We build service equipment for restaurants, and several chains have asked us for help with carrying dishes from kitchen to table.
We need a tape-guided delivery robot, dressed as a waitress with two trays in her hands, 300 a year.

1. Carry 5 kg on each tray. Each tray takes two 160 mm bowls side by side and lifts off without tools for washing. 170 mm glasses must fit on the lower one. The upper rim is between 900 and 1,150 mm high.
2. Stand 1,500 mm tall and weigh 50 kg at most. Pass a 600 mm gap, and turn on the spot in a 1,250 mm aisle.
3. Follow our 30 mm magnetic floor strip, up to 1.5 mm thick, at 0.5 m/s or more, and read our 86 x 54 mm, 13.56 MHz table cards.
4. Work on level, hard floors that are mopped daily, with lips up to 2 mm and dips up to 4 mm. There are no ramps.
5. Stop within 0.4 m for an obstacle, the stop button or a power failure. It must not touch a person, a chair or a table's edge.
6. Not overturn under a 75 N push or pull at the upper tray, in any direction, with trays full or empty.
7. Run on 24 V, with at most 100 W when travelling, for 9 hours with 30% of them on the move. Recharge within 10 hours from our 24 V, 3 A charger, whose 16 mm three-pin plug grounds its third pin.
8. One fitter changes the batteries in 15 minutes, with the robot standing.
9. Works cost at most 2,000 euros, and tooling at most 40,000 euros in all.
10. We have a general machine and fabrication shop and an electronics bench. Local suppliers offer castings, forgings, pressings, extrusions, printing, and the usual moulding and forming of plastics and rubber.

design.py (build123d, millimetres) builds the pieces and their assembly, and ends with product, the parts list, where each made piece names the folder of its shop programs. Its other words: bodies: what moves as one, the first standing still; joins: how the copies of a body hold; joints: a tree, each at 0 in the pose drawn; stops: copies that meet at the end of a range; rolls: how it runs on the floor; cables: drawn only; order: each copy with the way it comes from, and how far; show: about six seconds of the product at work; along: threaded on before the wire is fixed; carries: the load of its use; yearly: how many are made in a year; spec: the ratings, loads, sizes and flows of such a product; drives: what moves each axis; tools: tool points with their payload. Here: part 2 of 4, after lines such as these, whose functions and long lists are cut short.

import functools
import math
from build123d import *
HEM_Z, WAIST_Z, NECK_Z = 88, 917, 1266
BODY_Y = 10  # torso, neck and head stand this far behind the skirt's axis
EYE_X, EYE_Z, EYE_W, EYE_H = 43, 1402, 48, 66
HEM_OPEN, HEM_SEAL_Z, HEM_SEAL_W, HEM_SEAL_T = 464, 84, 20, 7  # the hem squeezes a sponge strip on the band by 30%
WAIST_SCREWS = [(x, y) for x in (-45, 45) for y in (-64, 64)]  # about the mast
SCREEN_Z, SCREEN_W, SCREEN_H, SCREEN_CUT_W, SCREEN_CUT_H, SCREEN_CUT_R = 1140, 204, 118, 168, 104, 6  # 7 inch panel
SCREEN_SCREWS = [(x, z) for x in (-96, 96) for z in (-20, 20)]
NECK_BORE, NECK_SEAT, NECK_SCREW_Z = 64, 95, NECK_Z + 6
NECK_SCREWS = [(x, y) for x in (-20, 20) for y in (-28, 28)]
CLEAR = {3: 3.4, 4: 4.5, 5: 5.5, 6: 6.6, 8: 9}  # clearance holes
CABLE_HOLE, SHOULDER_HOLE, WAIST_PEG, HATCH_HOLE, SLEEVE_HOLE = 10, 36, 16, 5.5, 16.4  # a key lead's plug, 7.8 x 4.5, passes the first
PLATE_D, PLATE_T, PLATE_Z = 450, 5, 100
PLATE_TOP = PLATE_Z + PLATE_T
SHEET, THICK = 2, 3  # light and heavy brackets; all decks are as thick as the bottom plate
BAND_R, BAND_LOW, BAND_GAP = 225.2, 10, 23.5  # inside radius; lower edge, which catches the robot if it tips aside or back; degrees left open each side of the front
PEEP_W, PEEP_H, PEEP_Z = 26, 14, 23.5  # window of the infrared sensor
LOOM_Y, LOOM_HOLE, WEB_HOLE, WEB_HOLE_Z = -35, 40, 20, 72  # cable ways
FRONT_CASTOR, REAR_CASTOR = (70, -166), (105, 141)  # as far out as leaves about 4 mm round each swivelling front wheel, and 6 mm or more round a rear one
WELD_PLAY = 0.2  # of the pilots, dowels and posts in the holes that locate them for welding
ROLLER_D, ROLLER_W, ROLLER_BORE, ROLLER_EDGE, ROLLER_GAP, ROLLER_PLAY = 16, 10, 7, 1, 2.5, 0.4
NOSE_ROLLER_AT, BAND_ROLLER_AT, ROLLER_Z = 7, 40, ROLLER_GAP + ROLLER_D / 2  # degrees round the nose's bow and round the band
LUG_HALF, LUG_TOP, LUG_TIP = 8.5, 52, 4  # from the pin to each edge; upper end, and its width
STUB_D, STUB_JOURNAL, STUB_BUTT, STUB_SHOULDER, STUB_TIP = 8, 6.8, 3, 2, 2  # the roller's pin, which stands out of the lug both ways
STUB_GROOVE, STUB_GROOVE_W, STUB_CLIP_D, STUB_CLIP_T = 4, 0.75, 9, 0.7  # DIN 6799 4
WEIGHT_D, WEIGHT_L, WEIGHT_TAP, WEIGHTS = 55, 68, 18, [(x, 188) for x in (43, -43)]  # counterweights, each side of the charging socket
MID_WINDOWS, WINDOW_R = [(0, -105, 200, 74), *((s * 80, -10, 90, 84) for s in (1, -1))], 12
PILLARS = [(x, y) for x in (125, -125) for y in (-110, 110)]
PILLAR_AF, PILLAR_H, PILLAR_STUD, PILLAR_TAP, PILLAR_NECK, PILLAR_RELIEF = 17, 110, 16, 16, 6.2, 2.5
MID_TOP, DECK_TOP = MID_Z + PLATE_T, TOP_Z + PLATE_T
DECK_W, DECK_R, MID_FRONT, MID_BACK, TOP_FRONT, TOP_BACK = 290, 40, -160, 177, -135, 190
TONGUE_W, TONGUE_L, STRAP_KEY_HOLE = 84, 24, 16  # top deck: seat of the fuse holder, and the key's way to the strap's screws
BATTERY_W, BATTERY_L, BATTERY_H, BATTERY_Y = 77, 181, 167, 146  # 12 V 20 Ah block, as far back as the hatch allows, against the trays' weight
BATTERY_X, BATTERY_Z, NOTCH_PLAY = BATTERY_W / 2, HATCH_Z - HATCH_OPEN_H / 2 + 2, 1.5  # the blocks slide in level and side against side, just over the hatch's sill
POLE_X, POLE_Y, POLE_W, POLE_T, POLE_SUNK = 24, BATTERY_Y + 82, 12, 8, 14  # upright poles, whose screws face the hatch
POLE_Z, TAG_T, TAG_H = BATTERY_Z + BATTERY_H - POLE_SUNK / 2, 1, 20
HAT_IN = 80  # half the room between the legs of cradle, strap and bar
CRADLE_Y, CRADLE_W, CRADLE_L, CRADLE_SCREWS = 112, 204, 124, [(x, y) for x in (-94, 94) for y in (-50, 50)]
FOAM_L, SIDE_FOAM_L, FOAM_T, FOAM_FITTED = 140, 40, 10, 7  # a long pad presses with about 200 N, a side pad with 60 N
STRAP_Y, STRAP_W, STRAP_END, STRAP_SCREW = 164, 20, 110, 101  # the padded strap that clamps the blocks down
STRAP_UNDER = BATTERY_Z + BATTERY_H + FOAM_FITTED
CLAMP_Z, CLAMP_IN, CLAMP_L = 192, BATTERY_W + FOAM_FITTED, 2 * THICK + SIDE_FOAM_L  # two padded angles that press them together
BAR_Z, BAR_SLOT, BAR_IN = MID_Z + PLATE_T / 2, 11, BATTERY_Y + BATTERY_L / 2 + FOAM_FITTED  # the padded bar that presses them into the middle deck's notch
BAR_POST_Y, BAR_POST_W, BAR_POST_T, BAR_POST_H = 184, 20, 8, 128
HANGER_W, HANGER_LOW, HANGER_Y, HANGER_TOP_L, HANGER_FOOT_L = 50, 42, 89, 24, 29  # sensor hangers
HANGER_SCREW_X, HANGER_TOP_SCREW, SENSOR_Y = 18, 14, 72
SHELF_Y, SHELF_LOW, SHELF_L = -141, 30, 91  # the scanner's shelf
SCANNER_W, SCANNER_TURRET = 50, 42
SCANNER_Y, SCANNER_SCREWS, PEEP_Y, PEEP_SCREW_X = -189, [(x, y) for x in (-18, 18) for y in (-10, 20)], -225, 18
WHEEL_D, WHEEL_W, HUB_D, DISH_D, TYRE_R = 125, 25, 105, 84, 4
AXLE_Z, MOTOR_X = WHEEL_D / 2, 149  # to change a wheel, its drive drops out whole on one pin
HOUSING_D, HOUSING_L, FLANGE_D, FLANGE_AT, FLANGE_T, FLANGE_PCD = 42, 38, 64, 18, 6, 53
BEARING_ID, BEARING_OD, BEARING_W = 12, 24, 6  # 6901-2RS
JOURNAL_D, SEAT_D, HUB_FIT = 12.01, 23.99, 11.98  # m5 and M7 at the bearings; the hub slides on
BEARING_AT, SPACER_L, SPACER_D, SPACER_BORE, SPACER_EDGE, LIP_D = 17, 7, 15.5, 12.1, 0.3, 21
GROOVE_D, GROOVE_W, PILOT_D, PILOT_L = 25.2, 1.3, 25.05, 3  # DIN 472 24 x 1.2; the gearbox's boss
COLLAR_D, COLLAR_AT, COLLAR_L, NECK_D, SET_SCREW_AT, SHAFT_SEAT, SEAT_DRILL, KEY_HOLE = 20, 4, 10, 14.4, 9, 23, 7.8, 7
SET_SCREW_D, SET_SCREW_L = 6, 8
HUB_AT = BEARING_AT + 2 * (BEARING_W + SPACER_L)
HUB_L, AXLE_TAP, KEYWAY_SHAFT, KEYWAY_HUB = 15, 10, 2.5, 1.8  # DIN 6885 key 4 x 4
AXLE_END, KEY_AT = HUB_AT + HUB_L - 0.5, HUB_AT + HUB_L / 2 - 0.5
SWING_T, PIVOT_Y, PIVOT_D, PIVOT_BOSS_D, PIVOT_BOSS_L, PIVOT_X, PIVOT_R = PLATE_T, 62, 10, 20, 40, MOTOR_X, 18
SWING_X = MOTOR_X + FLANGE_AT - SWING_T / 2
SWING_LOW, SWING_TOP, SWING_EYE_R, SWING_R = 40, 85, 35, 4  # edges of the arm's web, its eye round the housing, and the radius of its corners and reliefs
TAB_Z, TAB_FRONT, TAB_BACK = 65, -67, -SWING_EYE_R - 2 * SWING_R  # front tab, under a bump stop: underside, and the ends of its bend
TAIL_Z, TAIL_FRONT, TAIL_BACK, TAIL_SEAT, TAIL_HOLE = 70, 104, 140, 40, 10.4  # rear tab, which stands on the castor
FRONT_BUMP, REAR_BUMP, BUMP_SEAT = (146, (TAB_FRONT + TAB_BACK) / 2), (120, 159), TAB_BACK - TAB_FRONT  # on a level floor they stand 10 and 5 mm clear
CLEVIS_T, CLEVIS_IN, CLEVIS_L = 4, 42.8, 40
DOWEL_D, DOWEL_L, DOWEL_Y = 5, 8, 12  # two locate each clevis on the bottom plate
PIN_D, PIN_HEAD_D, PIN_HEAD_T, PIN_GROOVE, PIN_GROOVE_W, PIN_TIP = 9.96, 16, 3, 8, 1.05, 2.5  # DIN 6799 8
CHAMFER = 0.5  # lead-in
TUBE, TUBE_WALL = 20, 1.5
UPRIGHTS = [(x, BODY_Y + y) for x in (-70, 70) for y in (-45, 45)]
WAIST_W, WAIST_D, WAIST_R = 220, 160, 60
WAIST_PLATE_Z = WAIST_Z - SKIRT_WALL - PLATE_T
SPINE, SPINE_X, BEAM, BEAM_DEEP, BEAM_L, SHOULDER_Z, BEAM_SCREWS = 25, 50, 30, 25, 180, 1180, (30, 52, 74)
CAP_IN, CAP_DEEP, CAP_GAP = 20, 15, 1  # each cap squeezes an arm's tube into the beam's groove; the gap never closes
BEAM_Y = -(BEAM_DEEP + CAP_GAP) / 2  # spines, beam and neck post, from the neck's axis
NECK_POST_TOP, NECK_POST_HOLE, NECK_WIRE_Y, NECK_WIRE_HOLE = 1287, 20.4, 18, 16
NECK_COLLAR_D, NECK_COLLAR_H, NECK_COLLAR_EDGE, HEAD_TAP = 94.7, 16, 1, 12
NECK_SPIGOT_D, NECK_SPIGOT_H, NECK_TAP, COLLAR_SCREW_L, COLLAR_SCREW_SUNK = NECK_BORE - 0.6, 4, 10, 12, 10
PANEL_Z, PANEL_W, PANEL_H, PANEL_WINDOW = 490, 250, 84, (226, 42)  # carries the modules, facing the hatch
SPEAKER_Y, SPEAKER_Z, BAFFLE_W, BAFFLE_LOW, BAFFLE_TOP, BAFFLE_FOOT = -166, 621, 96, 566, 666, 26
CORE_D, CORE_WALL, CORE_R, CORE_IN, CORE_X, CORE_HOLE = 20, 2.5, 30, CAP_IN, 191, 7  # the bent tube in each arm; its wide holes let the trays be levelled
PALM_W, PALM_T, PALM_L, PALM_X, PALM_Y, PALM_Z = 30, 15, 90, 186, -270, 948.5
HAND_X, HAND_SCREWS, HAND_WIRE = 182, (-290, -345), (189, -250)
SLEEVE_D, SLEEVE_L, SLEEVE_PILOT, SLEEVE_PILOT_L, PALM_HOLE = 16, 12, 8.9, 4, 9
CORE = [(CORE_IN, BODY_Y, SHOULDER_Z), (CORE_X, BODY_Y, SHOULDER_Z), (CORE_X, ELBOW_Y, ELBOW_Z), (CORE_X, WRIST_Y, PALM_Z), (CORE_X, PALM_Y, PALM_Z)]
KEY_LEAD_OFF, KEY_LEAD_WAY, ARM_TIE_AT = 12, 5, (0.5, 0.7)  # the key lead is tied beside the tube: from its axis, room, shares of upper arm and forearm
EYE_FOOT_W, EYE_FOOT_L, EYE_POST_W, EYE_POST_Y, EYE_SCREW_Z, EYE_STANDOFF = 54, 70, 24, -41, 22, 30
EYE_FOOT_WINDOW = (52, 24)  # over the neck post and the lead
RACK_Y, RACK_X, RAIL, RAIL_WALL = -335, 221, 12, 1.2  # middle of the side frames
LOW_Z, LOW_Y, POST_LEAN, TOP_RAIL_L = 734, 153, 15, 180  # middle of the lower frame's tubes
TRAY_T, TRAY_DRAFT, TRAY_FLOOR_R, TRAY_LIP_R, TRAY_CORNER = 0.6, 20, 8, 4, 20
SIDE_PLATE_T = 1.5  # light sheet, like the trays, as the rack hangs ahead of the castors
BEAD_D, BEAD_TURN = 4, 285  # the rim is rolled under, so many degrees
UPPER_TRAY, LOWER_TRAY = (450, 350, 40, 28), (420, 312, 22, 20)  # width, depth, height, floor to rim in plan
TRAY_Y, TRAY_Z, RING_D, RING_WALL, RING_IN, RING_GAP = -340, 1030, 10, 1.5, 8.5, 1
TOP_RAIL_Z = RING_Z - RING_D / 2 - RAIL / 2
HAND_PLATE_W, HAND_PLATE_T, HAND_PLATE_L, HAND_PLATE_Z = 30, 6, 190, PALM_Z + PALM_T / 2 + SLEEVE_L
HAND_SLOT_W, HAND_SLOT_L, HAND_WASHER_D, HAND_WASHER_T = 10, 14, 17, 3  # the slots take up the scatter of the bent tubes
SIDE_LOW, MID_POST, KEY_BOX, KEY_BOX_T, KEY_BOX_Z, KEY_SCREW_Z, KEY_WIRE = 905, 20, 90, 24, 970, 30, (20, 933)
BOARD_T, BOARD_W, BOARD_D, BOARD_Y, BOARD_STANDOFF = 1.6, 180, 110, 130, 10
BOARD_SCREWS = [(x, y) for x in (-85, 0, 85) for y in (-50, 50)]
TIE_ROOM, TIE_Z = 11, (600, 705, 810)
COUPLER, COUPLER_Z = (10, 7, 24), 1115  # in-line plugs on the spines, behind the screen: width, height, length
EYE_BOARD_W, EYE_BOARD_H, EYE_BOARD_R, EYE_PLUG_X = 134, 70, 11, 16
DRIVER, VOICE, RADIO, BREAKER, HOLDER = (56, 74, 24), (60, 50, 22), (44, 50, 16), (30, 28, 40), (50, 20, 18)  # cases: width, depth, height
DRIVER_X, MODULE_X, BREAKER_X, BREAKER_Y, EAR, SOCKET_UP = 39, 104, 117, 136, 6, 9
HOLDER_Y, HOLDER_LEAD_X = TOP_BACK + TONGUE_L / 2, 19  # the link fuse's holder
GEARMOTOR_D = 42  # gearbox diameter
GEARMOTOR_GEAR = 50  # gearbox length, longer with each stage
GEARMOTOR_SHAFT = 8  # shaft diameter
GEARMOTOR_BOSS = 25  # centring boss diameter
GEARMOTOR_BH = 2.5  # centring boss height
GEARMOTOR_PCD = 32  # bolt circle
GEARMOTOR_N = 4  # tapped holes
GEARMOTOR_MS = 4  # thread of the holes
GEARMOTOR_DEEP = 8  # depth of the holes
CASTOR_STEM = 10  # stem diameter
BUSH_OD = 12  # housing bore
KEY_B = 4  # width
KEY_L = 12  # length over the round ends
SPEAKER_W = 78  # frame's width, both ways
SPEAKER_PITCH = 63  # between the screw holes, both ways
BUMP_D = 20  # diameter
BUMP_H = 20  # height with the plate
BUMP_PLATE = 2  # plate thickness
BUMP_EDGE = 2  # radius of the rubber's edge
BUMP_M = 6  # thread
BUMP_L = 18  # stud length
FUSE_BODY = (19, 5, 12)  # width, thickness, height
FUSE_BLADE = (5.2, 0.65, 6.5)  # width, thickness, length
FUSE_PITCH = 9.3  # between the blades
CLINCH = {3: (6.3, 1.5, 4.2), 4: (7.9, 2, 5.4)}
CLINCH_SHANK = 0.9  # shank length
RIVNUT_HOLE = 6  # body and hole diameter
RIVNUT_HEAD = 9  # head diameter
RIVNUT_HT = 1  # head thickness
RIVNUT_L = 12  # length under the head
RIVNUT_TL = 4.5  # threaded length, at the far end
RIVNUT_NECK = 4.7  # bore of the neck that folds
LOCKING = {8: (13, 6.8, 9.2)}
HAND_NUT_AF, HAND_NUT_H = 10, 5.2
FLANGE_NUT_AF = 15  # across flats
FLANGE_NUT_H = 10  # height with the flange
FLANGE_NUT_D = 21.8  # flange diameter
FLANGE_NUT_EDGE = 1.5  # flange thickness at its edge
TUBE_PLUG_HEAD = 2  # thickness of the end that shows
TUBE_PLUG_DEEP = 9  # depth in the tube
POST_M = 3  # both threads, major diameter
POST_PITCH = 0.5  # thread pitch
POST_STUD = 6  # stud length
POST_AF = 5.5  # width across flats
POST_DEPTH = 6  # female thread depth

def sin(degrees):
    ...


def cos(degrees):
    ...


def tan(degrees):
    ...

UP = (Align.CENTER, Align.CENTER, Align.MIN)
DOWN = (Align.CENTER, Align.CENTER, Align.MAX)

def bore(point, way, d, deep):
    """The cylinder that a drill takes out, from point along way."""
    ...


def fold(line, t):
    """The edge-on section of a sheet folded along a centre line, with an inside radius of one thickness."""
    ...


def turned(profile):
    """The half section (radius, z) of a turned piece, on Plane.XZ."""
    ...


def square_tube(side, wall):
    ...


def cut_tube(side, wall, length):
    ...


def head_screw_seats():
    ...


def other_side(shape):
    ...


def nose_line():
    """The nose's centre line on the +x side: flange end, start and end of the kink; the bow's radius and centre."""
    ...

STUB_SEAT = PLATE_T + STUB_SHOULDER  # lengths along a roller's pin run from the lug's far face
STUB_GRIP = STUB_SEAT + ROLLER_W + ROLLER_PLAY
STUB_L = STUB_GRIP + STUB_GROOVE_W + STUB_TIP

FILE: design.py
def roller_seats():
    """Where each roller's pin enters its lug, the way that it points, and the way inward from the wall. The first two are in the nose."""
    bow, centre = nose_line()[3:]
    seats = []
    for y, wall, angle in ((centre, bow - SHEET / 2, NOSE_ROLLER_AT), (0, BAND_R, BAND_ROLLER_AT)):
        for s in (1, -1):
            way, inward = Vector(-s * cos(angle), -sin(angle)), Vector(-s * sin(angle), cos(angle))
            seats.append((Vector(0, y, ROLLER_Z) - inward * (math.sqrt(wall ** 2 - STUB_GRIP ** 2) - LUG_HALF) - way * STUB_GRIP, way, inward))
    return seats


def make_roller_lug():  # welded inside the nose or the band, flush with its lower edge; the load presses the pin into the notch
    low, top = BAND_LOW - ROLLER_Z, LUG_TOP - ROLLER_Z
    with BuildPart() as lug:
        with BuildSketch():
            Polygon((-LUG_HALF, low), (LUG_HALF, low), (LUG_HALF, LUG_HALF), (LUG_TIP - LUG_HALF, top), (-LUG_HALF, top), align=None)
            Circle((STUB_D + WELD_PLAY) / 2, mode=Mode.SUBTRACT)
        extrude(amount=PLATE_T / 2, both=True)
    return lug.part


def make_roller_pin():  # stainless, as its journal is masked from the paint
    r, j, g, c = STUB_D / 2, STUB_JOURNAL / 2, STUB_GROOVE / 2, CHAMFER
    with BuildPart() as pin:
        revolve(turned([(0, -STUB_BUTT), (r, -STUB_BUTT), (r, STUB_SEAT), (j, STUB_SEAT), (j, STUB_GRIP), (g, STUB_GRIP), (g, STUB_GRIP + STUB_GROOVE_W),
                        (j, STUB_GRIP + STUB_GROOVE_W), (j, STUB_L - c), (j - c, STUB_L), (0, STUB_L)]), Axis.Z)
    return pin.part


def make_anti_tip_roller():
    return sleeve(ROLLER_D, ROLLER_BORE, ROLLER_W, ROLLER_EDGE)


def make_counterweight():  # a sawn length of round bar, screwed up against the bottom plate
    with BuildPart() as weight:
        Cylinder(WEIGHT_D / 2, WEIGHT_L, align=DOWN)
        Hole(4, WEIGHT_TAP)
        Hole(3.4, WEIGHT_TAP + 3)
    return weight.part


def step_line(low, foot):
    """A Z from under the bottom plate down to a foot that points to +x."""
    return [(-HANGER_TOP_L, PLATE_Z - SHEET / 2), (0, PLATE_Z - SHEET / 2), (0, low + SHEET / 2), (foot, low + SHEET / 2)]


def step_bracket(low, foot, holes):
    with BuildPart() as bracket:
        extrude(fold(step_line(low, foot), SHEET), HANGER_W / 2, both=True)
        with Locations([(-HANGER_TOP_SCREW, y) for y in (-HANGER_SCREW_X, HANGER_SCREW_X)]):
            Cylinder(CLEAR[4] / 2, PLATE_TOP, align=UP, mode=Mode.SUBTRACT)
        add(bore((-SHEET, 0, WEB_HOLE_Z), (1, 0, 0), WEB_HOLE, 2 * SHEET), mode=Mode.SUBTRACT)
        add([bore((x, y, low - 1), (0, 0, 1), d, 2 * SHEET) for x, y, d in holes], mode=Mode.SUBTRACT)
    return bracket.part


def make_sensor_hanger():
    return step_bracket(HANGER_LOW, HANGER_FOOT_L, [(HANGER_Y - SENSOR_Y, y, CLEAR[4]) for y in (-HANGER_SCREW_X, HANGER_SCREW_X)])


def make_scanner_shelf():
    return step_bracket(SHELF_LOW, SHELF_L, [(SHELF_Y - SCANNER_Y - y, x, CLEAR[4]) for x, y in SCANNER_SCREWS] + [(SHELF_Y - PEEP_Y, y, CLINCH[3][2]) for y in (-PEEP_SCREW_X, PEEP_SCREW_X)])


def hexagon_bar(low, high):
    with BuildPart() as bar:
        with BuildSketch(Plane.XY.offset(low)):
            RegularPolygon(PILLAR_AF / 2, 6, major_radius=False)
        extrude(amount=high - low)
    return bar.part


def make_pillar():
    with BuildPart() as pillar:
        add(hexagon_bar(0, PILLAR_H))
        revolve(turned([(0, 0), (PILLAR_NECK / 2, 0), (PILLAR_NECK / 2, -PILLAR_RELIEF), (4, -PILLAR_RELIEF), (4, 1 - PILLAR_STUD), (3, -PILLAR_STUD),
                        (0, -PILLAR_STUD)]), Axis.Z)  # M8 stud with its relief
        with Locations((0, 0, PILLAR_H)):
            Hole(4, PILLAR_TAP)
            Hole(3.4, PILLAR_TAP + 4)
    return pillar.part


def ears(x, y, case):
    """The two screws of a module at x, y."""
    return [(x + s * (case[0] / 2 + EAR), y) for s in (-1, 1)]


DRIVER_SCREWS = [(x, z) for s in (1, -1) for z, x in ears(0, s * DRIVER_X, DRIVER)]  # about the panel's middle
MODULE_SCREWS = [(x, z) for z, x in ears(0, MODULE_X, VOICE) + ears(0, -MODULE_X, RADIO)]
STRAP_SCREWS = [(s * STRAP_SCREW, STRAP_Y) for s in (1, -1)]
MIDDLE_TAPS = {5: STRAP_SCREWS}
TOP_TAPS = {4: ears(BREAKER_X, BREAKER_Y, BREAKER) + ears(0, HOLDER_Y, HOLDER), 3: [(x, BOARD_Y + y) for x, y in BOARD_SCREWS]}


def deck(front, back, taps, cut_outs, tongue=0):
    with BuildPart() as plate:
        with BuildSketch():
            with Locations((0, (front + back) / 2)):
                RectangleRounded(DECK_W, back - front, DECK_R)
            if tongue:
                with Locations((0, back)):
                    RectangleRounded(TONGUE_W, 2 * tongue, 6)
            for x, y, w, d in cut_outs:
                with Locations((x, y)):
                    RectangleRounded(w, d, 3, mode=Mode.SUBTRACT)
            with Locations((0, LOOM_Y)):
                Circle(LOOM_HOLE / 2, mode=Mode.SUBTRACT)
            with Locations(PILLARS):
                Circle(CLEAR[8] / 2, mode=Mode.SUBTRACT)
        extrude(amount=PLATE_T)
        for d, places in taps.items():
            with Locations(places):
                Hole(d / 2)
    return plate.part


def make_middle_deck():  # its notch guides the batteries and stops them in front
    return deck(MID_FRONT, MID_BACK, MIDDLE_TAPS, [(0, BATTERY_Y, 2 * (BATTERY_W + NOTCH_PLAY), BATTERY_L), *MID_WINDOWS])


def make_top_deck():  # with a window under the controller, and two for lightness
    with BuildPart() as plate:
        add(deck(TOP_FRONT, TOP_BACK, TOP_TAPS, [(0, BOARD_Y, 140, 70), (112, 0, 36, 140), (-112, 0, 36, 140)], TONGUE_L))
        with Locations(STRAP_SCREWS):
            Hole(STRAP_KEY_HOLE / 2)
    return plate.part


def make_module_panel():
    with BuildPart() as panel:
        with BuildSketch():
            RectangleRounded(PANEL_W, PANEL_H, 6)
            RectangleRounded(*PANEL_WINDOW, 6, mode=Mode.SUBTRACT)
        extrude(amount=THICK)
        with Locations(DRIVER_SCREWS + MODULE_SCREWS):
            Hole(2)
    return panel.part


def hat_line(end, high, t):
    """A hat over both batteries' width, with its feet on z = 0 and that much room under its crown."""
    x = HAT_IN + t / 2
    return [(-end, t / 2), (-x, t / 2), (-x, high + t / 2), (x, high + t / 2), (x, t / 2), (end, t / 2)]


CRADLE_LINE = hat_line(CRADLE_W / 2, BATTERY_Z - PLATE_TOP - SHEET, SHEET)
STRAP_LINE = hat_line(STRAP_END, STRAP_UNDER - MID_TOP, THICK)
BAR_LINE = hat_line(STRAP_END, BAR_IN - BAR_POST_Y - BAR_POST_T / 2, THICK)
CLAMP_LINE = [(CLAMP_IN + THICK / 2, CLAMP_L), (CLAMP_IN + THICK / 2, THICK / 2), (STRAP_END, THICK / 2)]


def hat(line, t, wide, screws, size):
    with BuildPart() as bracket:
        extrude(fold(line, t), wide / 2, both=True)
        with Locations(screws):
            Hole(CLEAR[size] / 2)
    return bracket.part


def make_battery_cradle():
    return hat(CRADLE_LINE, SHEET, CRADLE_L, CRADLE_SCREWS, 4)


def make_battery_strap():
    return hat(STRAP_LINE, THICK, STRAP_W, [(STRAP_SCREW, 0), (-STRAP_SCREW, 0)], 5)


def slotted_strip(line, *screws):  # its slots take up the lean of the welded posts and the scatter of the blocks' width
    with BuildPart() as strip:
        extrude(fold(line, THICK), STRAP_W / 2, both=True)
        with BuildSketch():
            with Locations([(x, 0) for x in screws]):
                SlotOverall(BAR_SLOT, CLEAR[5])
        extrude(amount=THICK, mode=Mode.SUBTRACT)
    return strip.part


def make_battery_bar():
    return slotted_strip(BAR_LINE, STRAP_SCREW, -STRAP_SCREW)


def make_side_clamp():
    return slotted_strip(CLAMP_LINE, STRAP_SCREW)


def make_bar_post():
    with BuildPart() as post:
        Box(BAR_POST_W, BAR_POST_T, BAR_POST_H, align=UP)
        add([bore((0, -BAR_POST_T / 2, z - PLATE_Z), (0, 1, 0), 5, BAR_POST_T) for z in (BAR_Z, CLAMP_Z)], mode=Mode.SUBTRACT)
    return post.part


def foam_pad(length):  # at its free thickness; bar, strap and side clamps squeeze it by 30%
    with BuildPart() as pad:
        with BuildSketch():
            RectangleRounded(length, STRAP_W, 2)
        extrude(amount=FOAM_T)
    return pad.part


def make_battery_pad():
    return foam_pad(FOAM_L)


def make_side_pad():
    return foam_pad(SIDE_FOAM_L)


# ======== Drive
TAB_ROOT = SWING_X - 1.5 * SWING_T  # where the tabs' bends end
TABS = ((TAB_Z, TAB_FRONT, TAB_BACK), (TAIL_Z, TAIL_FRONT, TAIL_BACK))


@functools.cache
def make_left_swing_arm():
    tab_bend, tail_bend = TAB_Z - SWING_T, TAIL_Z - SWING_T
    tab_tip, tail_tip, tail_end = FRONT_BUMP[0] - BUMP_SEAT / 2, REAR_CASTOR[0] - TAIL_SEAT / 2, REAR_BUMP[1] + BUMP_SEAT / 2
    with BuildPart() as arm:
        with BuildSketch(Plane.YZ.offset(SWING_X)) as web:
            Polygon((TAB_FRONT, SWING_LOW), (TAIL_BACK, SWING_LOW), (TAIL_BACK, tail_bend), (TAIL_FRONT - 2 * SWING_R, tail_bend), (PIVOT_Y + PIVOT_R, SWING_TOP),
                    (-SWING_EYE_R, SWING_TOP), (-SWING_EYE_R, tab_bend), (TAB_FRONT, tab_bend), align=None)
            fillet(web.vertices().filter_by(lambda v: v.Y < SWING_LOW + 1 or v.Y > AXLE_Z and v.X < TAIL_FRONT), SWING_R)
            with Locations((TAB_BACK + SWING_R, tab_bend)):
                Circle(SWING_R, mode=Mode.SUBTRACT)  # relief of the front bend
            with Locations((0, AXLE_Z)):
                Circle(SWING_EYE_R)
                Circle(HOUSING_D / 2 + 0.15, mode=Mode.SUBTRACT)
                with PolarLocations(FLANGE_PCD / 2, 4, 45):
                    Circle(CLEAR[5] / 2, mode=Mode.SUBTRACT)
            with Locations((PIVOT_Y, AXLE_Z)):
                Circle((PIVOT_BOSS_D + WELD_PLAY) / 2, mode=Mode.SUBTRACT)
        extrude(amount=SWING_T / 2, both=True)
        for z, front, back in TABS:
            with BuildSketch(Plane((TAB_ROOT, back, z - SWING_T), x_dir=(1, 0, 0), z_dir=(0, -1, 0))):
                Circle(2 * SWING_T)
                Circle(SWING_T, mode=Mode.SUBTRACT)
                Rectangle(3 * SWING_T, 3 * SWING_T, align=Align.MIN, mode=Mode.INTERSECT)
            extrude(amount=back - front)
        with BuildSketch(Plane.XY.offset(TAB_Z)) as tab:
            with Locations((tab_tip, TAB_FRONT)):
                Rectangle(TAB_ROOT - tab_tip, BUMP_SEAT, align=Align.MIN)
            fillet(tab.vertices().group_by(Axis.X)[0], SWING_R)
        extrude(amount=SWING_T)
        with BuildSketch(Plane.XY.offset(TAIL_Z)) as tail:
            Polygon((TAB_ROOT, TAIL_FRONT), (TAB_ROOT, TAIL_BACK), (REAR_BUMP[0] + BUMP_D / 2, tail_end), (REAR_CASTOR[0], tail_end),
                    (tail_tip, REAR_CASTOR[1] + TAIL_SEAT / 4), (tail_tip, REAR_CASTOR[1] - TAIL_SEAT / 2), (REAR_BUMP[0], TAIL_FRONT), align=None)
            fillet(tail.vertices().filter_by(lambda v: v.X < TAB_ROOT - 1), 2 * SWING_R)
            with Locations(REAR_CASTOR):
                Circle(TAIL_HOLE / 2, mode=Mode.SUBTRACT)
        extrude(amount=SWING_T)
    return arm.part


def make_right_swing_arm():
    return other_side(make_left_swing_arm())


def sleeve(outside, inside, length, chamfered=CHAMFER):
    with BuildPart() as ring:
        Cylinder(outside / 2, length, align=UP)
        Hole(inside / 2)
        chamfer(ring.edges().filter_by(GeomType.CIRCLE).filter_by(lambda e: e.radius > outside / 2 - 0.01), chamfered)
    return ring.part


def make_pivot_boss():
    return sleeve(PIVOT_BOSS_D, BUSH_OD, PIVOT_BOSS_L)


def clevis_line():
    x, low = (CLEVIS_IN + CLEVIS_T) / 2, AXLE_Z - PIVOT_R
    return [(-x, low), (-x, PLATE_Z - CLEVIS_T / 2), (x, PLATE_Z - CLEVIS_T / 2), (x, low)]


def make_clevis():
    with BuildPart() as clevis:
        extrude(fold(clevis_line(), CLEVIS_T), CLEVIS_L / 2, both=True)
        fillet(clevis.edges().filter_by(Axis.X).group_by(Axis.Z)[0], PIVOT_R - 2)
        add(bore((-CLEVIS_IN, 0, AXLE_Z), (1, 0, 0), PIVOT_D, 2 * CLEVIS_IN), mode=Mode.SUBTRACT)
        with Locations((0, DOWEL_Y, PLATE_Z), (0, -DOWEL_Y, PLATE_Z)):
            Hole(DOWEL_D / 2)
    return clevis.part


PIN_GRIP = CLEVIS_IN + 2 * CLEVIS_T + 0.8
PIN_L = PIN_GRIP + PIN_GROOVE_W + PIN_TIP


def make_pivot_pin():
    r, g = PIN_D / 2, PIN_GROOVE / 2
    with BuildPart() as pin:
        revolve(turned([(0, -PIN_HEAD_T), (PIN_HEAD_D / 2, -PIN_HEAD_T), (PIN_HEAD_D / 2, 0), (r, 0), (r, PIN_GRIP), (g, PIN_GRIP), (g, PIN_GRIP + PIN_GROOVE_W),
                        (r, PIN_GRIP + PIN_GROOVE_W), (r, PIN_L - 1), (r - 1, PIN_L), (0, PIN_L)]), Axis.Z)
    return pin.part


def make_bearing_housing():
    r, f, seat, c = HOUSING_D / 2, FLANGE_D / 2, SEAT_D / 2, CHAMFER
    lip = HUB_AT - SPACER_L
    with BuildPart() as housing:
        revolve(turned([(PILOT_D / 2 + c, 0), (r - c, 0), (r, c), (r, FLANGE_AT), (f - c, FLANGE_AT), (f, FLANGE_AT + c), (f, FLANGE_AT + FLANGE_T), (r, FLANGE_AT + FLANGE_T),
                        (r, HOUSING_L - c), (r - c, HOUSING_L), (LIP_D / 2, HOUSING_L), (LIP_D / 2, lip), (seat, lip), (seat, BEARING_AT), (GROOVE_D / 2, BEARING_AT),
                        (GROOVE_D / 2, BEARING_AT - GROOVE_W), (seat, BEARING_AT - GROOVE_W), (seat, PILOT_L + c), (PILOT_D / 2, PILOT_L), (PILOT_D / 2, c)]), Axis.Z)
        with PolarLocations(GEARMOTOR_PCD / 2, 4, 45):
            Hole(CLEAR[4] / 2)
        with PolarLocations(FLANGE_PCD / 2, 4, 45):
            Hole(2.5)
        add(bore((0, 0, SET_SCREW_AT), (1, 0, 0), KEY_HOLE, HOUSING_D), mode=Mode.SUBTRACT)  # the key reaches the set screw here
    return housing.part


def make_axle():
    r, end, shoulder, step = JOURNAL_D / 2, HUB_FIT / 2, COLLAR_AT + COLLAR_L, HUB_AT - SPACER_L
    with BuildPart() as axle:
        revolve(turned([(0, COLLAR_AT), (COLLAR_D / 2, COLLAR_AT), (COLLAR_D / 2, shoulder), (NECK_D / 2, shoulder), (NECK_D / 2, BEARING_AT), (r, BEARING_AT),
                        (r, step), (end, step + CHAMFER), (end, AXLE_END - CHAMFER), (end - CHAMFER, AXLE_END), (0, AXLE_END)]), Axis.Z)
        Cylinder(GEARMOTOR_SHAFT / 2, SHAFT_SEAT, align=UP, mode=Mode.SUBTRACT)
        Cylinder(SEAT_DRILL / 2, SHAFT_SEAT + 1, align=UP, mode=Mode.SUBTRACT)
        with Locations((0, 0, AXLE_END)):
            Hole(2, AXLE_TAP)
            Hole(1.65, AXLE_TAP + 2.5)
        add(bore((0, 0, SET_SCREW_AT), (1, 0, 0), SET_SCREW_D, COLLAR_D), mode=Mode.SUBTRACT)
        with BuildSketch(Plane.YZ.offset(BEARING_ID / 2 - KEYWAY_SHAFT)):
            with Locations((0, KEY_AT)):
                SlotOverall(KEY_L, KEY_B, rotation=90)
        extrude(amount=r, mode=Mode.SUBTRACT)
    return axle.part


def make_spacer():
    return sleeve(SPACER_D, SPACER_BORE, SPACER_L, SPACER_EDGE)

def make_wheel_hub():
    r, hole, low = HUB_D / 2, BEARING_ID / 2, HUB_L - WHEEL_W
    with BuildPart() as hub:
        revolve(turned([(hole + CHAMFER, 0), (DISH_D / 2, 0), (DISH_D / 2, low), (r, low), (r, HUB_L), (hole, HUB_L), (hole, CHAMFER)]), Axis.Z)
        Box(BEARING_ID / 2 + KEYWAY_HUB, KEY_B, HUB_L, align=(Align.MIN, Align.CENTER, Align.MIN), mode=Mode.SUBTRACT)
    return hub.part


def make_tyre():
    with BuildPart() as tyre:
        with Locations((0, 0, HUB_L)):
            Cylinder(WHEEL_D / 2, WHEEL_W, align=DOWN)
        fillet(tyre.edges().filter_by(GeomType.CIRCLE), TYRE_R)
        Hole(HUB_D / 2)
    return tyre.part


# ======== Mast and arm cores
UPRIGHT_L, SPINE_L, NECK_POST_L = WAIST_PLATE_Z - DECK_TOP, SHOULDER_Z - BEAM / 2 - WAIST_PLATE_Z - PLATE_T, NECK_POST_TOP - SHOULDER_Z - BEAM / 2


def make_upright():
    return cut_tube(TUBE, TUBE_WALL, UPRIGHT_L)


def make_spine():
    return cut_tube(SPINE, TUBE_WALL, SPINE_L)


def make_neck_post():
    return cut_tube(TUBE, TUBE_WALL, NECK_POST_L)


def make_waist_plate():
    with BuildPart() as plate:
        with BuildSketch():
            RectangleRounded(WAIST_W, WAIST_D, WAIST_R)
            Circle(LOOM_HOLE / 2, mode=Mode.SUBTRACT)
        extrude(amount=PLATE_T)
        with Locations(WAIST_SCREWS):
            Hole(2.5)
    return plate.part


def grooved_bar(start, end, deep, holes, d):
    """Half of the shoulder clamp: a bar below the tube's axis, x, with its seat and its screw holes."""
    with BuildPart() as bar:
        with Locations(((start + end) / 2, 0, -CAP_GAP / 2)):
            Box(end - start, BEAM, deep, align=DOWN)
        add(bore((start, 0, 0), (1, 0, 0), CORE_D, end - start), mode=Mode.SUBTRACT)
        with Locations([(x, 0) for x in holes]):
            Hole(d / 2)
    return bar.part


def make_shoulder_beam():
    return grooved_bar(-BEAM_L / 2, BEAM_L / 2, BEAM_DEEP, [s * x for s in (1, -1) for x in BEAM_SCREWS], 6)


def make_shoulder_cap():
    return grooved_bar(CAP_IN, BEAM_L / 2, CAP_DEEP, BEAM_SCREWS, CLEAR[6])


def baffle_line():
    """Seen from the side, with x ahead of the front uprights."""
    face = UPRIGHTS[0][1] - TUBE / 2 - SPEAKER_Y - SHEET / 2
    return [(SHEET / 2, BAFFLE_LOW - BAFFLE_FOOT), (SHEET / 2, BAFFLE_LOW), (face, BAFFLE_LOW), (face, BAFFLE_TOP)]


def make_speaker_bracket():
    face, wide = baffle_line()[-1][0], 2 * UPRIGHTS[-1][0] + TUBE / 2
    with BuildPart() as bracket:
        extrude(fold(baffle_line(), SHEET), wide / 2, both=True)
        with BuildSketch():
            Polygon(*[(x, s * y / 2) for s in (1, -1) for x, y in ((-1, wide), (20, wide), (face - 20, BAFFLE_W), (face + 5, BAFFLE_W))[::s]], align=None)
        extrude(amount=BAFFLE_TOP, dir=(0, 0, 1), mode=Mode.INTERSECT)
        with BuildSketch(Plane.YZ.offset(face)):
            with Locations((0, SPEAKER_Z)):
                Circle(SPEAKER_W / 2)  # the speaker is screwed on from behind, where the hatch gives a way to it
                with GridLocations(SPEAKER_PITCH, SPEAKER_PITCH, 2, 2):
                    Circle(CLINCH[3][2] / 2)
        extrude(amount=SHEET, both=True, mode=Mode.SUBTRACT)
    return bracket.part


@functools.cache
def make_left_arm_core():
    with BuildPart() as core:
        with BuildLine() as path:
            corners = [Vector(p) for p in CORE]
            ends = [corners[0]]
            for before, corner, after in zip(corners, corners[1:], corners[2:]):
                way_in, way_out = (corner - before).normalized(), (after - corner).normalized()
                run = CORE_R * tan(way_in.get_angle(way_out) / 2)
                Line(ends[-1], corner - way_in * run)
                TangentArc(corner - way_in * run, corner + way_out * run, tangent=way_in)
                ends.append(corner + way_out * run)
            Line(ends[-1], corners[-1])
        with BuildSketch(Plane(CORE[0], z_dir=(1, 0, 0))):
            Circle(CORE_D / 2)
            Circle(CORE_D / 2 - CORE_WALL, mode=Mode.SUBTRACT)
        sweep(path=path.wire())
        add([bore((x, BODY_Y - CORE_D, SHOULDER_Z), (0, 1, 0), CORE_HOLE, 2 * CORE_D) for x in BEAM_SCREWS], mode=Mode.SUBTRACT)
    return core.part


def make_right_arm_core():
    return other_side(make_left_arm_core())


def make_palm():
    with BuildPart() as palm:
        Box(PALM_W, PALM_L, PALM_T, align=(Align.CENTER, Align.MAX, Align.CENTER))
        with Locations([(HAND_X - PALM_X, y - PALM_Y) for y in HAND_SCREWS]):
            Hole(PALM_HOLE / 2)
    return palm.part


def make_hand_sleeve():
    r, pilot, hole, c = SLEEVE_D / 2, SLEEVE_PILOT / 2, CLEAR[6] / 2, CHAMFER
    with BuildPart() as boss:
        revolve(turned([(hole, -SLEEVE_PILOT_L), (pilot - c, -SLEEVE_PILOT_L), (pilot, c - SLEEVE_PILOT_L), (pilot, 0), (r - c, 0), (r, c), (r, SLEEVE_L - c),
                        (r - c, SLEEVE_L), (hole, SLEEVE_L)]), Axis.Z)
    return boss.part


def make_neck_collar():  # it slides down the neck post onto the torso, however tall that was moulded, and a set screw locks it there
    r, spigot, c, screw_z = NECK_COLLAR_D / 2, NECK_SPIGOT_D / 2, NECK_COLLAR_EDGE, NECK_SCREW_Z - NECK_Z
    with BuildPart() as collar:
        revolve(turned([(0, -NECK_SPIGOT_H), (spigot - c, -NECK_SPIGOT_H), (spigot, c - NECK_SPIGOT_H), (spigot, 0), (r - c, 0), (r, c), (r, NECK_COLLAR_H - c),
                        (r - c, NECK_COLLAR_H), (0, NECK_COLLAR_H)]), Axis.Z)
        with BuildSketch():
            with Locations((0, BEAM_Y)):
                Rectangle(NECK_POST_HOLE, NECK_POST_HOLE)
            with Locations((0, NECK_WIRE_Y)):
                Circle(NECK_WIRE_HOLE / 2)
        extrude(amount=NECK_COLLAR_H, both=True, mode=Mode.SUBTRACT)
        with Locations([(x, y, NECK_COLLAR_H) for x, y in NECK_SCREWS]):
            Hole(2, NECK_TAP)
            Hole(1.65, NECK_TAP + 1.9)
        add(bore((0, BEAM_Y, screw_z), (0, -1, 0), SET_SCREW_D, r), mode=Mode.SUBTRACT)
        add(bore((0, -r, screw_z), (0, 1, 0), CLEAR[6], COLLAR_SCREW_SUNK), mode=Mode.SUBTRACT)
        for point, way in head_screw_seats():
            add(bore(point - Vector(0, 0, NECK_Z), -way, 4, HEAD_TAP), mode=Mode.SUBTRACT)
            add(bore(point - Vector(0, 0, NECK_Z), -way, 3.3, HEAD_TAP + 1.9), mode=Mode.SUBTRACT)
    return collar.part


def eye_post_line():
    """Seen from the side, with x ahead and z from the collar's top."""
    top = EYE_Z + EYE_SCREW_Z + 8 - NECK_Z - NECK_COLLAR_H
    return [(-EYE_FOOT_L / 2, THICK / 2), (-EYE_POST_Y, THICK / 2), (-EYE_POST_Y, top)]


def make_eye_bracket():
    with BuildPart() as bracket:
        extrude(fold(eye_post_line(), THICK), EYE_FOOT_W / 2, both=True)
        with BuildSketch():
            Rectangle(EYE_FOOT_L, EYE_FOOT_W)
            Rectangle(100, EYE_POST_W, align=(Align.MIN, Align.CENTER))
            RectangleRounded(*EYE_FOOT_WINDOW, 3, mode=Mode.SUBTRACT)
            with Locations([(y, x) for x, y in NECK_SCREWS]):
                Circle(CLEAR[4] / 2, mode=Mode.SUBTRACT)
        extrude(amount=200, mode=Mode.INTERSECT)
        add([bore((-EYE_POST_Y - 2, 0, EYE_Z + z - NECK_Z - NECK_COLLAR_H), (1, 0, 0), CLINCH[3][2], 4) for z in (-EYE_SCREW_Z, EYE_SCREW_Z)], mode=Mode.SUBTRACT)
    return bracket.part


# ======== Rack and trays
CROSS_L, LOW_RAIL_L, POST_H = 2 * RACK_X - RAIL, 2 * LOW_Y + RAIL, TOP_RAIL_Z - LOW_Z - RAIL
MID_POST_L = KEY_BOX_Z - KEY_BOX / 2 - LOW_Z + RAIL / 2


def post_y(z):
    """How far a post's middle stands from the rack's middle at that height."""
    return LOW_Y - (z - LOW_Z - RAIL / 2) * tan(POST_LEAN)


def make_cross_bar():
    return cut_tube(RAIL, RAIL_WALL, CROSS_L)


def make_low_rail():
    return cut_tube(RAIL, RAIL_WALL, LOW_RAIL_L)


def make_top_rail():
    return cut_tube(RAIL, RAIL_WALL, TOP_RAIL_L)


def make_mid_post():
    return cut_tube(MID_POST, TUBE_WALL, MID_POST_L)


def make_rack_post():
    with BuildPart() as post:
        extrude(square_tube(RAIL, RAIL_WALL), POST_H, both=True)
        for s in (1, -1):
            split(bisect_by=Plane((0, 0, s * POST_H / cos(POST_LEAN) / 2), z_dir=(s * sin(POST_LEAN), 0, -s * cos(POST_LEAN))))
    return post.part


def make_side_plate():
    high, edge = TOP_RAIL_Z - RAIL / 2, RAIL / 2 / cos(POST_LEAN)
    with BuildPart() as plate:
        with BuildSketch():
            Polygon(*[(s * (post_y(z) - edge), z) for s in (1, -1) for z in (SIDE_LOW, high)[::s]], align=None)
            with Locations((0, KEY_BOX_Z + KEY_SCREW_Z), (0, KEY_BOX_Z - KEY_SCREW_Z)):
                Circle(CLEAR[4] / 2, mode=Mode.SUBTRACT)
            with Locations(KEY_WIRE):
                Circle(CABLE_HOLE / 2, mode=Mode.SUBTRACT)
        extrude(amount=SIDE_PLATE_T / 2, both=True)
    return plate.part


def make_hand_plate():
    with BuildPart() as plate:
        with BuildSketch():
            RectangleRounded(HAND_PLATE_W, HAND_PLATE_L, 3)
            with Locations([(0, y - RACK_Y) for y in HAND_SCREWS]):
                SlotOverall(HAND_SLOT_L, HAND_SLOT_W, rotation=90, mode=Mode.SUBTRACT)
        extrude(amount=HAND_PLATE_T)
    return plate.part


RING_X, RING_Y, RING_R = UPPER_TRAY[0] / 2 - RING_IN, UPPER_TRAY[1] / 2 - RING_IN, TRAY_CORNER + UPPER_TRAY[3] - RING_IN
RING = [(RING_GAP / 2, RING_Y), (RING_X, RING_Y), (RING_X, -RING_Y), (-RING_X, -RING_Y), (-RING_X, RING_Y), (-RING_GAP / 2, RING_Y)]


def make_tray_ring():  # the gap between its ends is welded shut
    with BuildPart() as ring:
        with BuildLine() as path:
            FilletPolyline(*RING, radius=RING_R)
        with BuildSketch(Plane((RING_GAP / 2, RING_Y, 0), z_dir=(1, 0, 0))):
            Circle(RING_D / 2)
            Circle(RING_D / 2 - RING_WALL, mode=Mode.SUBTRACT)
        sweep(path=path.wire())
    return ring.part


def tray_form(size, skin=0):
    """All that lies above a tray's underside, or that far in from it."""
    wide, deep, high, rim = size
    grown = lambda z: z * tan(TRAY_DRAFT) - skin / cos(TRAY_DRAFT)
    lip = high - TRAY_T + skin
    with BuildPart() as form:
        for z in (skin, lip):
            with BuildSketch(Plane.XY.offset(z)):
                RectangleRounded(wide - 2 * (rim - grown(z)), deep - 2 * (rim - grown(z)), TRAY_CORNER + grown(z))
        loft()
        with Locations((0, 0, lip)):
            Box(wide + 80, deep + 80, 10, align=UP)
        fillet(form.edges().group_by(Axis.Z)[0], TRAY_FLOOR_R - skin)
        fillet([e for e in form.edges() if abs(e.center().Z - lip) < 0.01 and abs(e.center().X) < wide / 2 and abs(e.center().Y) < deep / 2], TRAY_LIP_R + skin)
    return form.part


def flanged_pan(size, beyond):
    """The drawn pan, with a flat flange that ends so far beyond the tray's size."""
    with BuildPart() as pan:
        with BuildSketch():
            RectangleRounded(size[0] + 2 * beyond, size[1] + 2 * beyond, TRAY_CORNER + size[3] + beyond)
        extrude(amount=size[2] + 1)
        add(tray_form(size), mode=Mode.INTERSECT)
        add(tray_form(size, TRAY_T), mode=Mode.SUBTRACT)
    return pan.part


def tray(size):
    wide, deep, high, rim = size
    with BuildPart() as pan:
        add(flanged_pan(size, -BEAD_D / 2))
        with BuildSketch(Plane.XY.offset(high - BEAD_D / 2), mode=Mode.PRIVATE) as edge:
            RectangleRounded(wide - BEAD_D, deep - BEAD_D, TRAY_CORNER + rim - BEAD_D / 2)
        with BuildSketch(Plane.XZ):
            with BuildLine():
                CenterArc(((wide - BEAD_D) / 2, high - BEAD_D / 2), (BEAD_D - TRAY_T) / 2, 90 - BEAD_TURN, BEAD_TURN)
            trace(line_width=TRAY_T)
        sweep(path=edge.sketch.face().outer_wire())
    return pan.part


def make_upper_tray():
    return tray(UPPER_TRAY)


def make_lower_tray():
    return tray(LOWER_TRAY)


# ======== Boards
def bare_board(wide, deep, corner, holes):
    with BuildPart() as board:
        with BuildSketch():
            RectangleRounded(wide, deep, corner)
            with Locations(holes):
                Circle(1.6, mode=Mode.SUBTRACT)
        extrude(amount=BOARD_T)
    return board.part


def make_controller_board():
    return bare_board(BOARD_W, BOARD_D, 3, BOARD_SCREWS)


def make_eye_board():
    return bare_board(EYE_BOARD_W, EYE_BOARD_H, EYE_BOARD_R, [(0, EYE_SCREW_Z), (0, -EYE_SCREW_Z)])


# ======== Bought parts
HEADS = {"ISO4762": {4: (7, 4), 5: (8.5, 5), 6: (10, 6), 8: (13, 8)}, "ISO7380": {4: (7.6, 2.2), 5: (9.5, 2.75), 6: (10.5, 3.3)},
         "ISO7045": {3: (5.6, 2.4)}}


@functools.cache
def screw(kind, d, length):
    across, high = HEADS[kind][d]
    with BuildPart() as fastener:
        Cylinder(across / 2, high, align=UP)
        fillet(fastener.edges().group_by(Axis.Z)[-1], high * (0.1 if kind == "ISO4762" else 0.75))
        Cylinder(d / 2, length, align=DOWN)
        with BuildSketch(Plane.XY.offset(high)):
            RegularPolygon(0.33 * d, 6, major_radius=False)
        extrude(amount=-0.55 * high, mode=Mode.SUBTRACT)
    return fastener.part


def ring(outside, inside, length):
    with BuildPart() as plain:
        Cylinder(outside / 2, length, align=UP)
        Hole(inside / 2)
    return plain.part


def grub_screw(length):
    with BuildPart() as grub:
        Cylinder(SET_SCREW_D / 2, length, align=DOWN)
        chamfer(grub.edges().group_by(Axis.Z)[0], 0.6)
        with BuildSketch():
            RegularPolygon(SET_SCREW_D / 4, 6, major_radius=False)
        extrude(amount=-3, mode=Mode.SUBTRACT)
    return grub.part


def make_e_clip(groove=PIN_GROOVE, outside=16, t=1):
    with BuildPart() as clip:
        add(ring(outside, groove, t))
        Box(10, 0.85 * groove, t, align=(Align.MIN, Align.CENTER, Align.MIN), mode=Mode.SUBTRACT)
    return clip.part


def standoff(length):
    with BuildPart() as post:
        Cylinder(0.59 * POST_AF, length, align=UP)
        chamfer(post.edges().filter_by(GeomType.CIRCLE), 0.08 * POST_AF)  # turned ends, which cut the hexagon's corners
        with BuildSketch():
            RegularPolygon(POST_AF / 2, 6, major_radius=False, rotation=30)
        extrude(amount=length, mode=Mode.INTERSECT)
        with Locations((0, 0, length)):
            Cylinder(POST_M / 2, POST_DEPTH, align=DOWN, mode=Mode.SUBTRACT)
        Cylinder(POST_M / 2 - 0.65 * POST_PITCH, 1.5 * POST_PITCH, align=DOWN)  # undercut
        with Locations((0, 0, -1.5 * POST_PITCH)):
            Cylinder(POST_M / 2, POST_STUD - 1.5 * POST_PITCH, align=DOWN)
        chamfer(post.edges().group_by(Axis.Z)[0], 0.6 * POST_PITCH)
    return post.part


def make_dowel():
    with BuildPart() as dowel:
        Cylinder(DOWEL_D / 2, DOWEL_L, align=UP)
        chamfer(dowel.edges().filter_by(GeomType.CIRCLE), CHAMFER)
    return dowel.part


def make_pole_screw():  # with its captive plain and spring washers
    plain, sprung = 1, 1.2
    with BuildPart() as fastener:
        Cylinder(5, plain, align=UP)
        Cylinder(4.6, plain + sprung, align=UP)
        with Locations((0, 0, plain + sprung)):
            add(screw("ISO4762", 5, 10))
    return fastener.part


def hexagon_nut(high, across):
    with BuildPart() as nut:
        Cylinder(0.585 * across, high, align=UP)
        chamfer(nut.edges().filter_by(GeomType.CIRCLE), 0.075 * across)
        with BuildSketch():
            RegularPolygon(across / 2, 6, major_radius=False)
        extrude(amount=high, mode=Mode.INTERSECT)
    return nut.part


def locking_nut(d):
    across, steel, high = LOCKING[d]
    with BuildPart() as nut:
        add(hexagon_nut(steel, across))
        with Locations((0, 0, steel)):
            Cone(0.47 * across, 0.4 * across, high - steel, align=UP)
        Hole(d / 2)
    return nut.part


def make_hand_nut():
    with BuildPart() as nut:
        add(hexagon_nut(HAND_NUT_H, HAND_NUT_AF))
        Hole(3)
    return nut.part


def make_bump_stop():
    with BuildPart() as stop:
        Cylinder(BUMP_D / 2, BUMP_PLATE, align=DOWN)
        Cylinder(BUMP_M / 2, BUMP_L, align=UP)
        chamfer(stop.edges().group_by(Axis.Z)[-1], 0.6)
    return stop.part


def make_bump_pad():
    with BuildPart() as pad:
        with Locations((0, 0, -BUMP_PLATE)):
            Cylinder(BUMP_D / 2, BUMP_H - BUMP_PLATE, align=DOWN)
        fillet(pad.edges().group_by(Axis.Z)[0], BUMP_EDGE)
    return pad.part


def make_hem_seal():  # at its free thickness; its round back leads the hem on
    with BuildPart() as seal:
        with BuildSketch(Plane.YZ.rotated((0, 0, 180 + BAND_GAP))) as profile:
            with Locations((BAND_R + SHEET, HEM_SEAL_Z)):
                Rectangle(HEM_SEAL_T, HEM_SEAL_W, align=(Align.MIN, Align.MIN))
            fillet(profile.vertices().group_by(Axis.X)[-1], 5)
        revolve(axis=Axis.Z, revolution_arc=360 - 2 * BAND_GAP)
    return seal.part


def make_lock_nut():
    with BuildPart() as nut:
        add(hexagon_nut(FLANGE_NUT_H, FLANGE_NUT_AF))
        Cylinder(FLANGE_NUT_D / 2, FLANGE_NUT_EDGE, align=UP)
        with Locations((0, 0, FLANGE_NUT_EDGE)):
            Cone(FLANGE_NUT_D / 2, FLANGE_NUT_AF / 2 - 0.1, 1.3, align=UP)
        Hole(CASTOR_STEM / 2)
    return nut.part


@functools.cache
def clinch_nut(d):
    across, high, shank = CLINCH[d]
    with BuildPart() as nut:
        Cylinder(across / 2, high, align=UP)
        Cylinder(shank / 2, CLINCH_SHANK, align=DOWN)
        Hole(d / 2)
    return nut.part


def make_rivet_nut():  # drawn before its neck is folded behind the wall
    with BuildPart() as nut:
        revolve(turned([(RIVNUT_NECK / 2, RIVNUT_HT), (RIVNUT_HEAD / 2, RIVNUT_HT), (RIVNUT_HEAD / 2, 0), (RIVNUT_HOLE / 2, 0), (RIVNUT_HOLE / 2, -RIVNUT_L),
                        (2, -RIVNUT_L), (2, RIVNUT_TL - RIVNUT_L), (RIVNUT_NECK / 2, RIVNUT_TL - RIVNUT_L)]), Axis.Z)
    return nut.part


def tube_plug(side, wall):  # its ribs are drawn as squeezed, and as one band
    with BuildPart() as plug:
        with BuildSketch():
            RectangleRounded(side, side, 1.5 * wall)
        extrude(amount=TUBE_PLUG_HEAD)
        chamfer(plug.edges().group_by(Axis.Z)[-1], 0.6)
        with BuildSketch():
            RectangleRounded(side - 2 * wall, side - 2 * wall, wall / 2)
            Rectangle(side - 4 * wall, side - 4 * wall, mode=Mode.SUBTRACT)
        extrude(amount=-TUBE_PLUG_DEEP)
    return plug.part


def grommet(hole, inside, panel):
    r, rim, lip = hole / 2, hole / 2 + min(hole / 4 - 2, 3), 2
    with BuildPart() as rubber:
        revolve(turned([(inside / 2, -lip), (rim, -lip), (rim, 0), (r, 0), (r, panel), (rim, panel), (rim, panel + lip), (inside / 2, panel + lip)]), Axis.Z)
    return rubber.part


def socket_mouth(point, way, wide=11):
    """The keyed recess of a plug socket."""
    with BuildPart() as mouth:
        Box(wide, 6, 5, align=DOWN)
        with Locations((0, 3, 0)):
            Box(3, 2, 5, align=DOWN)
    return Plane(point, x_dir=(1, 0, 0) if abs(way[0]) < 0.5 else (0, 1, 0), z_dir=way) * mouth.part


def module(case, sockets):
    """A cased module on a flange with two ears; the sockets in its -x side are given by place and width."""
    wide, deep, high = case
    with BuildPart() as unit:
        with BuildSketch():
            RectangleRounded(wide + 4 * EAR, deep, 3)
            with Locations(ears(0, 0, case)):
                Circle(CLEAR[4] / 2, mode=Mode.SUBTRACT)
        extrude(amount=SHEET)
        with BuildSketch():
            RectangleRounded(wide, deep - 2, 2)
        extrude(amount=high)
        for y, across in sockets.values():
            add(socket_mouth((-wide / 2, y, SOCKET_UP), (-1, 0, 0), across), mode=Mode.SUBTRACT)
    return unit.part


DRIVER_SOCKETS = {"signal": (25, 18), "supply": (10, 9), "motor": (-10, 13), "encoder": (-24, 11)}
VOICE_SOCKETS, RADIO_SOCKETS, BREAKER_SOCKET_X = {"voice": (-14, 11), "speaker": (14, 7)}, {"radio": (14, 11)}, 7


def make_driver():
    with BuildPart() as driver:
        add(module(DRIVER, DRIVER_SOCKETS))
        with Locations((0, 0, DRIVER[2])):
            with GridLocations(0, 7, 1, 9):
                Box(DRIVER[0], 4, 8, align=DOWN, mode=Mode.SUBTRACT)  # cooling fins
    return driver.part


def make_radio():
    with BuildPart() as radio:
        add(module(RADIO, RADIO_SOCKETS))
        add(bore((RADIO[0] / 2, -14, SOCKET_UP), (1, 0, 0), 8, 90))  # aerial
    return radio.part


def make_breaker():
    with BuildPart() as breaker:
        add(module(BREAKER, {}))
        add([socket_mouth((s * BREAKER_SOCKET_X, 0, BREAKER[2]), (0, 0, 1)) for s in (1, -1)], mode=Mode.SUBTRACT)
        with Locations((0, BREAKER[1] / 2, 28)):
            Box(12, 10, 8)  # its lever faces the hatch
    return breaker.part


def make_battery():
    with BuildPart() as battery:
        Box(BATTERY_W, BATTERY_L, BATTERY_H, align=UP)
        fillet(battery.edges().filter_by(Axis.Z) + battery.edges().group_by(Axis.Z)[-1], 3)
        with Locations([(x, POLE_Y - BATTERY_Y, BATTERY_H - POLE_SUNK) for x in (-POLE_X, POLE_X)]):
            Box(30, 26, POLE_SUNK, align=UP, mode=Mode.SUBTRACT)
            Box(POLE_W, POLE_T, POLE_SUNK - 1, align=(Align.CENTER, Align.MAX, Align.MIN))  # poles, sunk below the lid
        add([bore((x, POLE_Y - BATTERY_Y, POLE_Z - BATTERY_Z), (0, -1, 0), 5, POLE_T) for x in (-POLE_X, POLE_X)], mode=Mode.SUBTRACT)  # M5
    return battery.part


def make_link_fuse():
    with BuildPart() as fuse:
        Box(*FUSE_BODY, align=UP)
        with GridLocations(FUSE_PITCH, 0, 2, 1):
            Box(*FUSE_BLADE, align=DOWN)
    return fuse.part


def make_fuse_holder():
    with BuildPart() as holder:
        add(module(HOLDER, {}))
        with Locations((0, 0, HOLDER[2])):
            with GridLocations(FUSE_PITCH, 0, 2, 1):
                Box(*FUSE_BLADE[:2], FUSE_BLADE[2] + 1, align=DOWN, mode=Mode.SUBTRACT)  # sprung jaws for the blades
            with GridLocations(2 * HOLDER_LEAD_X, 0, 2, 1):
                Hole(2.2, 6)  # a flying lead leaves here
    return holder.part


def make_ring_terminal():
    with BuildPart() as terminal:
        with BuildSketch():
            Circle(5)
            Rectangle(5, TAG_H / 2, align=(Align.CENTER, Align.MIN))
            Circle(2.7, mode=Mode.SUBTRACT)
        extrude(amount=TAG_T)
        add(bore((0, TAG_H, 2.5), (0, -1, 0), 6, 12))  # insulated barrel
    return terminal.part


def floor_sensor(wide, deep, high, socket_x):
    with BuildPart() as sensor:
        Box(wide, deep, high, align=DOWN)
        fillet(sensor.edges().filter_by(Axis.Z), 3)
        with Locations((HANGER_SCREW_X, 0), (-HANGER_SCREW_X, 0)):
            Hole(2, 8)
        add(socket_mouth((socket_x, 0, 0), (0, 0, 1)), mode=Mode.SUBTRACT)
    return sensor.part


SENSOR_SOCKET_X = 42


def make_scanner():
    with BuildPart() as scanner:
        Box(SCANNER_W, 64, 19, align=UP)
        with Locations((0, 24, 0)):
            Box(SCANNER_TURRET, 16, 53, align=UP)
        with Locations((0, -3, 0)):
            Cylinder(SCANNER_TURRET / 2, 45, align=UP)  # the beam leaves through this window
        with Locations((0, -3, 45)):
            Cone(SCANNER_TURRET / 2, SCANNER_TURRET / 2 - 4, 7, align=UP)
        with Locations(SCANNER_SCREWS):
            Cylinder(2, 8, align=UP, mode=Mode.SUBTRACT)
        add(socket_mouth((0, 32, WEB_HOLE_Z - SHELF_LOW - SHEET), (0, 1, 0)), mode=Mode.SUBTRACT)
    return scanner.part


def make_infrared_sensor():
    with BuildPart() as sensor:
        with Locations((0, -2, 0)):
            Box(PEEP_W - 2, 18, PEEP_H - 1, align=DOWN)
        Box(2 * PEEP_SCREW_X + 8, 10, 3, align=DOWN)
        with Locations((PEEP_SCREW_X, 0), (-PEEP_SCREW_X, 0)):
            Hole(CLEAR[3] / 2)
        add(socket_mouth((0, 7, -7), (0, 1, 0)), mode=Mode.SUBTRACT)
    return sensor.part


def make_touch_key():
    with BuildPart() as key:
        Box(KEY_BOX, KEY_BOX, KEY_BOX_T, align=UP)
        fillet(key.edges().filter_by(Axis.Z), 5)
        chamfer(key.edges().group_by(Axis.Z)[-1], 1.5)
        with Locations((0, 0, KEY_BOX_T)):
            Box(KEY_BOX - 14, KEY_BOX - 14, 1, align=DOWN, mode=Mode.SUBTRACT)  # the glass lies in from the rim
        with Locations((0, KEY_SCREW_Z), (0, -KEY_SCREW_Z)):
            Cylinder(2, 8, align=UP, mode=Mode.SUBTRACT)
        with Locations([(s * KEY_WIRE[0], KEY_WIRE[1] - KEY_BOX_Z) for s in (1, -1)]):
            Cylinder(3, 5, align=UP, mode=Mode.SUBTRACT)  # a socket for either side
    return key.part


def coupler(ways):
    """A wire-to-wire plug pair of 2 mm pitch, mated; a lead goes into each end."""
    wide, high, long = COUPLER
    with BuildPart() as pair:
        Box(max(wide, 2 * ways + 4), long, 1, align=UP)
        Box(2 * ways + 3, long, high, align=UP)
        with Locations((0, 0, high)):
            Box(3, long / 2, 1.5, align=UP)  # latch
        add([bore((0, s * long / 2, high / 2), (0, -s, 0), 4, 5) for s in (1, -1)], mode=Mode.SUBTRACT)
    return pair.part


def make_cable_tie():
    with BuildPart() as tie:
        with BuildSketch():
            with Locations((-TIE_ROOM / 2, 0)):
                RectangleRounded(TUBE + TIE_ROOM + 2, TUBE + 2, 3.25)
                RectangleRounded(TUBE + TIE_ROOM, TUBE, 2.25, mode=Mode.SUBTRACT)
            with Locations((TUBE / 2 + 3, 0)):
                Rectangle(5, 6)
        extrude(amount=4.8)
    return tie.part


def make_arm_tie():  # round an arm's tube and its key lead
    with BuildPart() as tie:
        with BuildSketch():
            for grown, mode in ((1, Mode.ADD), (0, Mode.SUBTRACT)):
                with BuildSketch(mode=Mode.PRIVATE) as rounds:
                    Circle(CORE_D / 2 + grown)
                    with Locations((KEY_LEAD_OFF, 0)):
                        Circle(KEY_LEAD_WAY / 2 + grown)
                make_hull(rounds.sketch.edges(), mode=mode)
            with Locations((-CORE_D / 2 - 3, 0)):
                Rectangle(5, 6)
        extrude(amount=4.8)
    return tie.part


def make_screen():
    with BuildPart() as screen:
        with BuildSketch():
            RectangleRounded(SCREEN_W, SCREEN_H, 6)
            with Locations(SCREEN_SCREWS):
                Circle(CLEAR[4] / 2, mode=Mode.SUBTRACT)
        extrude(amount=5)
        with Locations(SCREEN_SCREWS):
            Cylinder(RIVNUT_HEAD / 2 + 0.5, RIVNUT_HT, align=UP, mode=Mode.SUBTRACT)
            with Locations((0, 0, 5)):
                Cylinder(4.2, 1, align=DOWN, mode=Mode.SUBTRACT)
        with Locations((0, 0, 5)):
            Box(154, 86, 1, align=DOWN, mode=Mode.SUBTRACT)
        with BuildSketch():
            RectangleRounded(SCREEN_CUT_W - 2, SCREEN_CUT_H - 2, SCREEN_CUT_R)
        extrude(amount=-26)
        add(socket_mouth((0, -30, -26), (0, 0, -1)), mode=Mode.SUBTRACT)
    return screen.part


def make_gearmotor_gearbox():
    with BuildPart() as box:
        with Locations((0, 0, -GEARMOTOR_GEAR / 2)):
            Cylinder(GEARMOTOR_D / 2, GEARMOTOR_GEAR)
        chamfer(box.edges(), 0.4)
        with BuildSketch(Plane.XY.offset(-GEARMOTOR_DEEP - 1), Plane.XY.offset(2 - GEARMOTOR_GEAR)):
            Circle(GEARMOTOR_D / 2)
            Circle(GEARMOTOR_D / 2 - 0.4, mode=Mode.SUBTRACT)
        extrude(amount=0.5, mode=Mode.SUBTRACT)  # joints of front cover, ring gear and motor flange
        with Locations((0, 0, GEARMOTOR_BH / 2)):
            Cylinder(GEARMOTOR_BOSS / 2, GEARMOTOR_BH)
        with PolarLocations(GEARMOTOR_PCD / 2, GEARMOTOR_N, 45):
            Cylinder(GEARMOTOR_MS / 2, 2 * GEARMOTOR_DEEP, mode=Mode.SUBTRACT)
        Cylinder(GEARMOTOR_SHAFT / 2 + 0.1, 2 * GEARMOTOR_DEEP, mode=Mode.SUBTRACT)
    return box.part
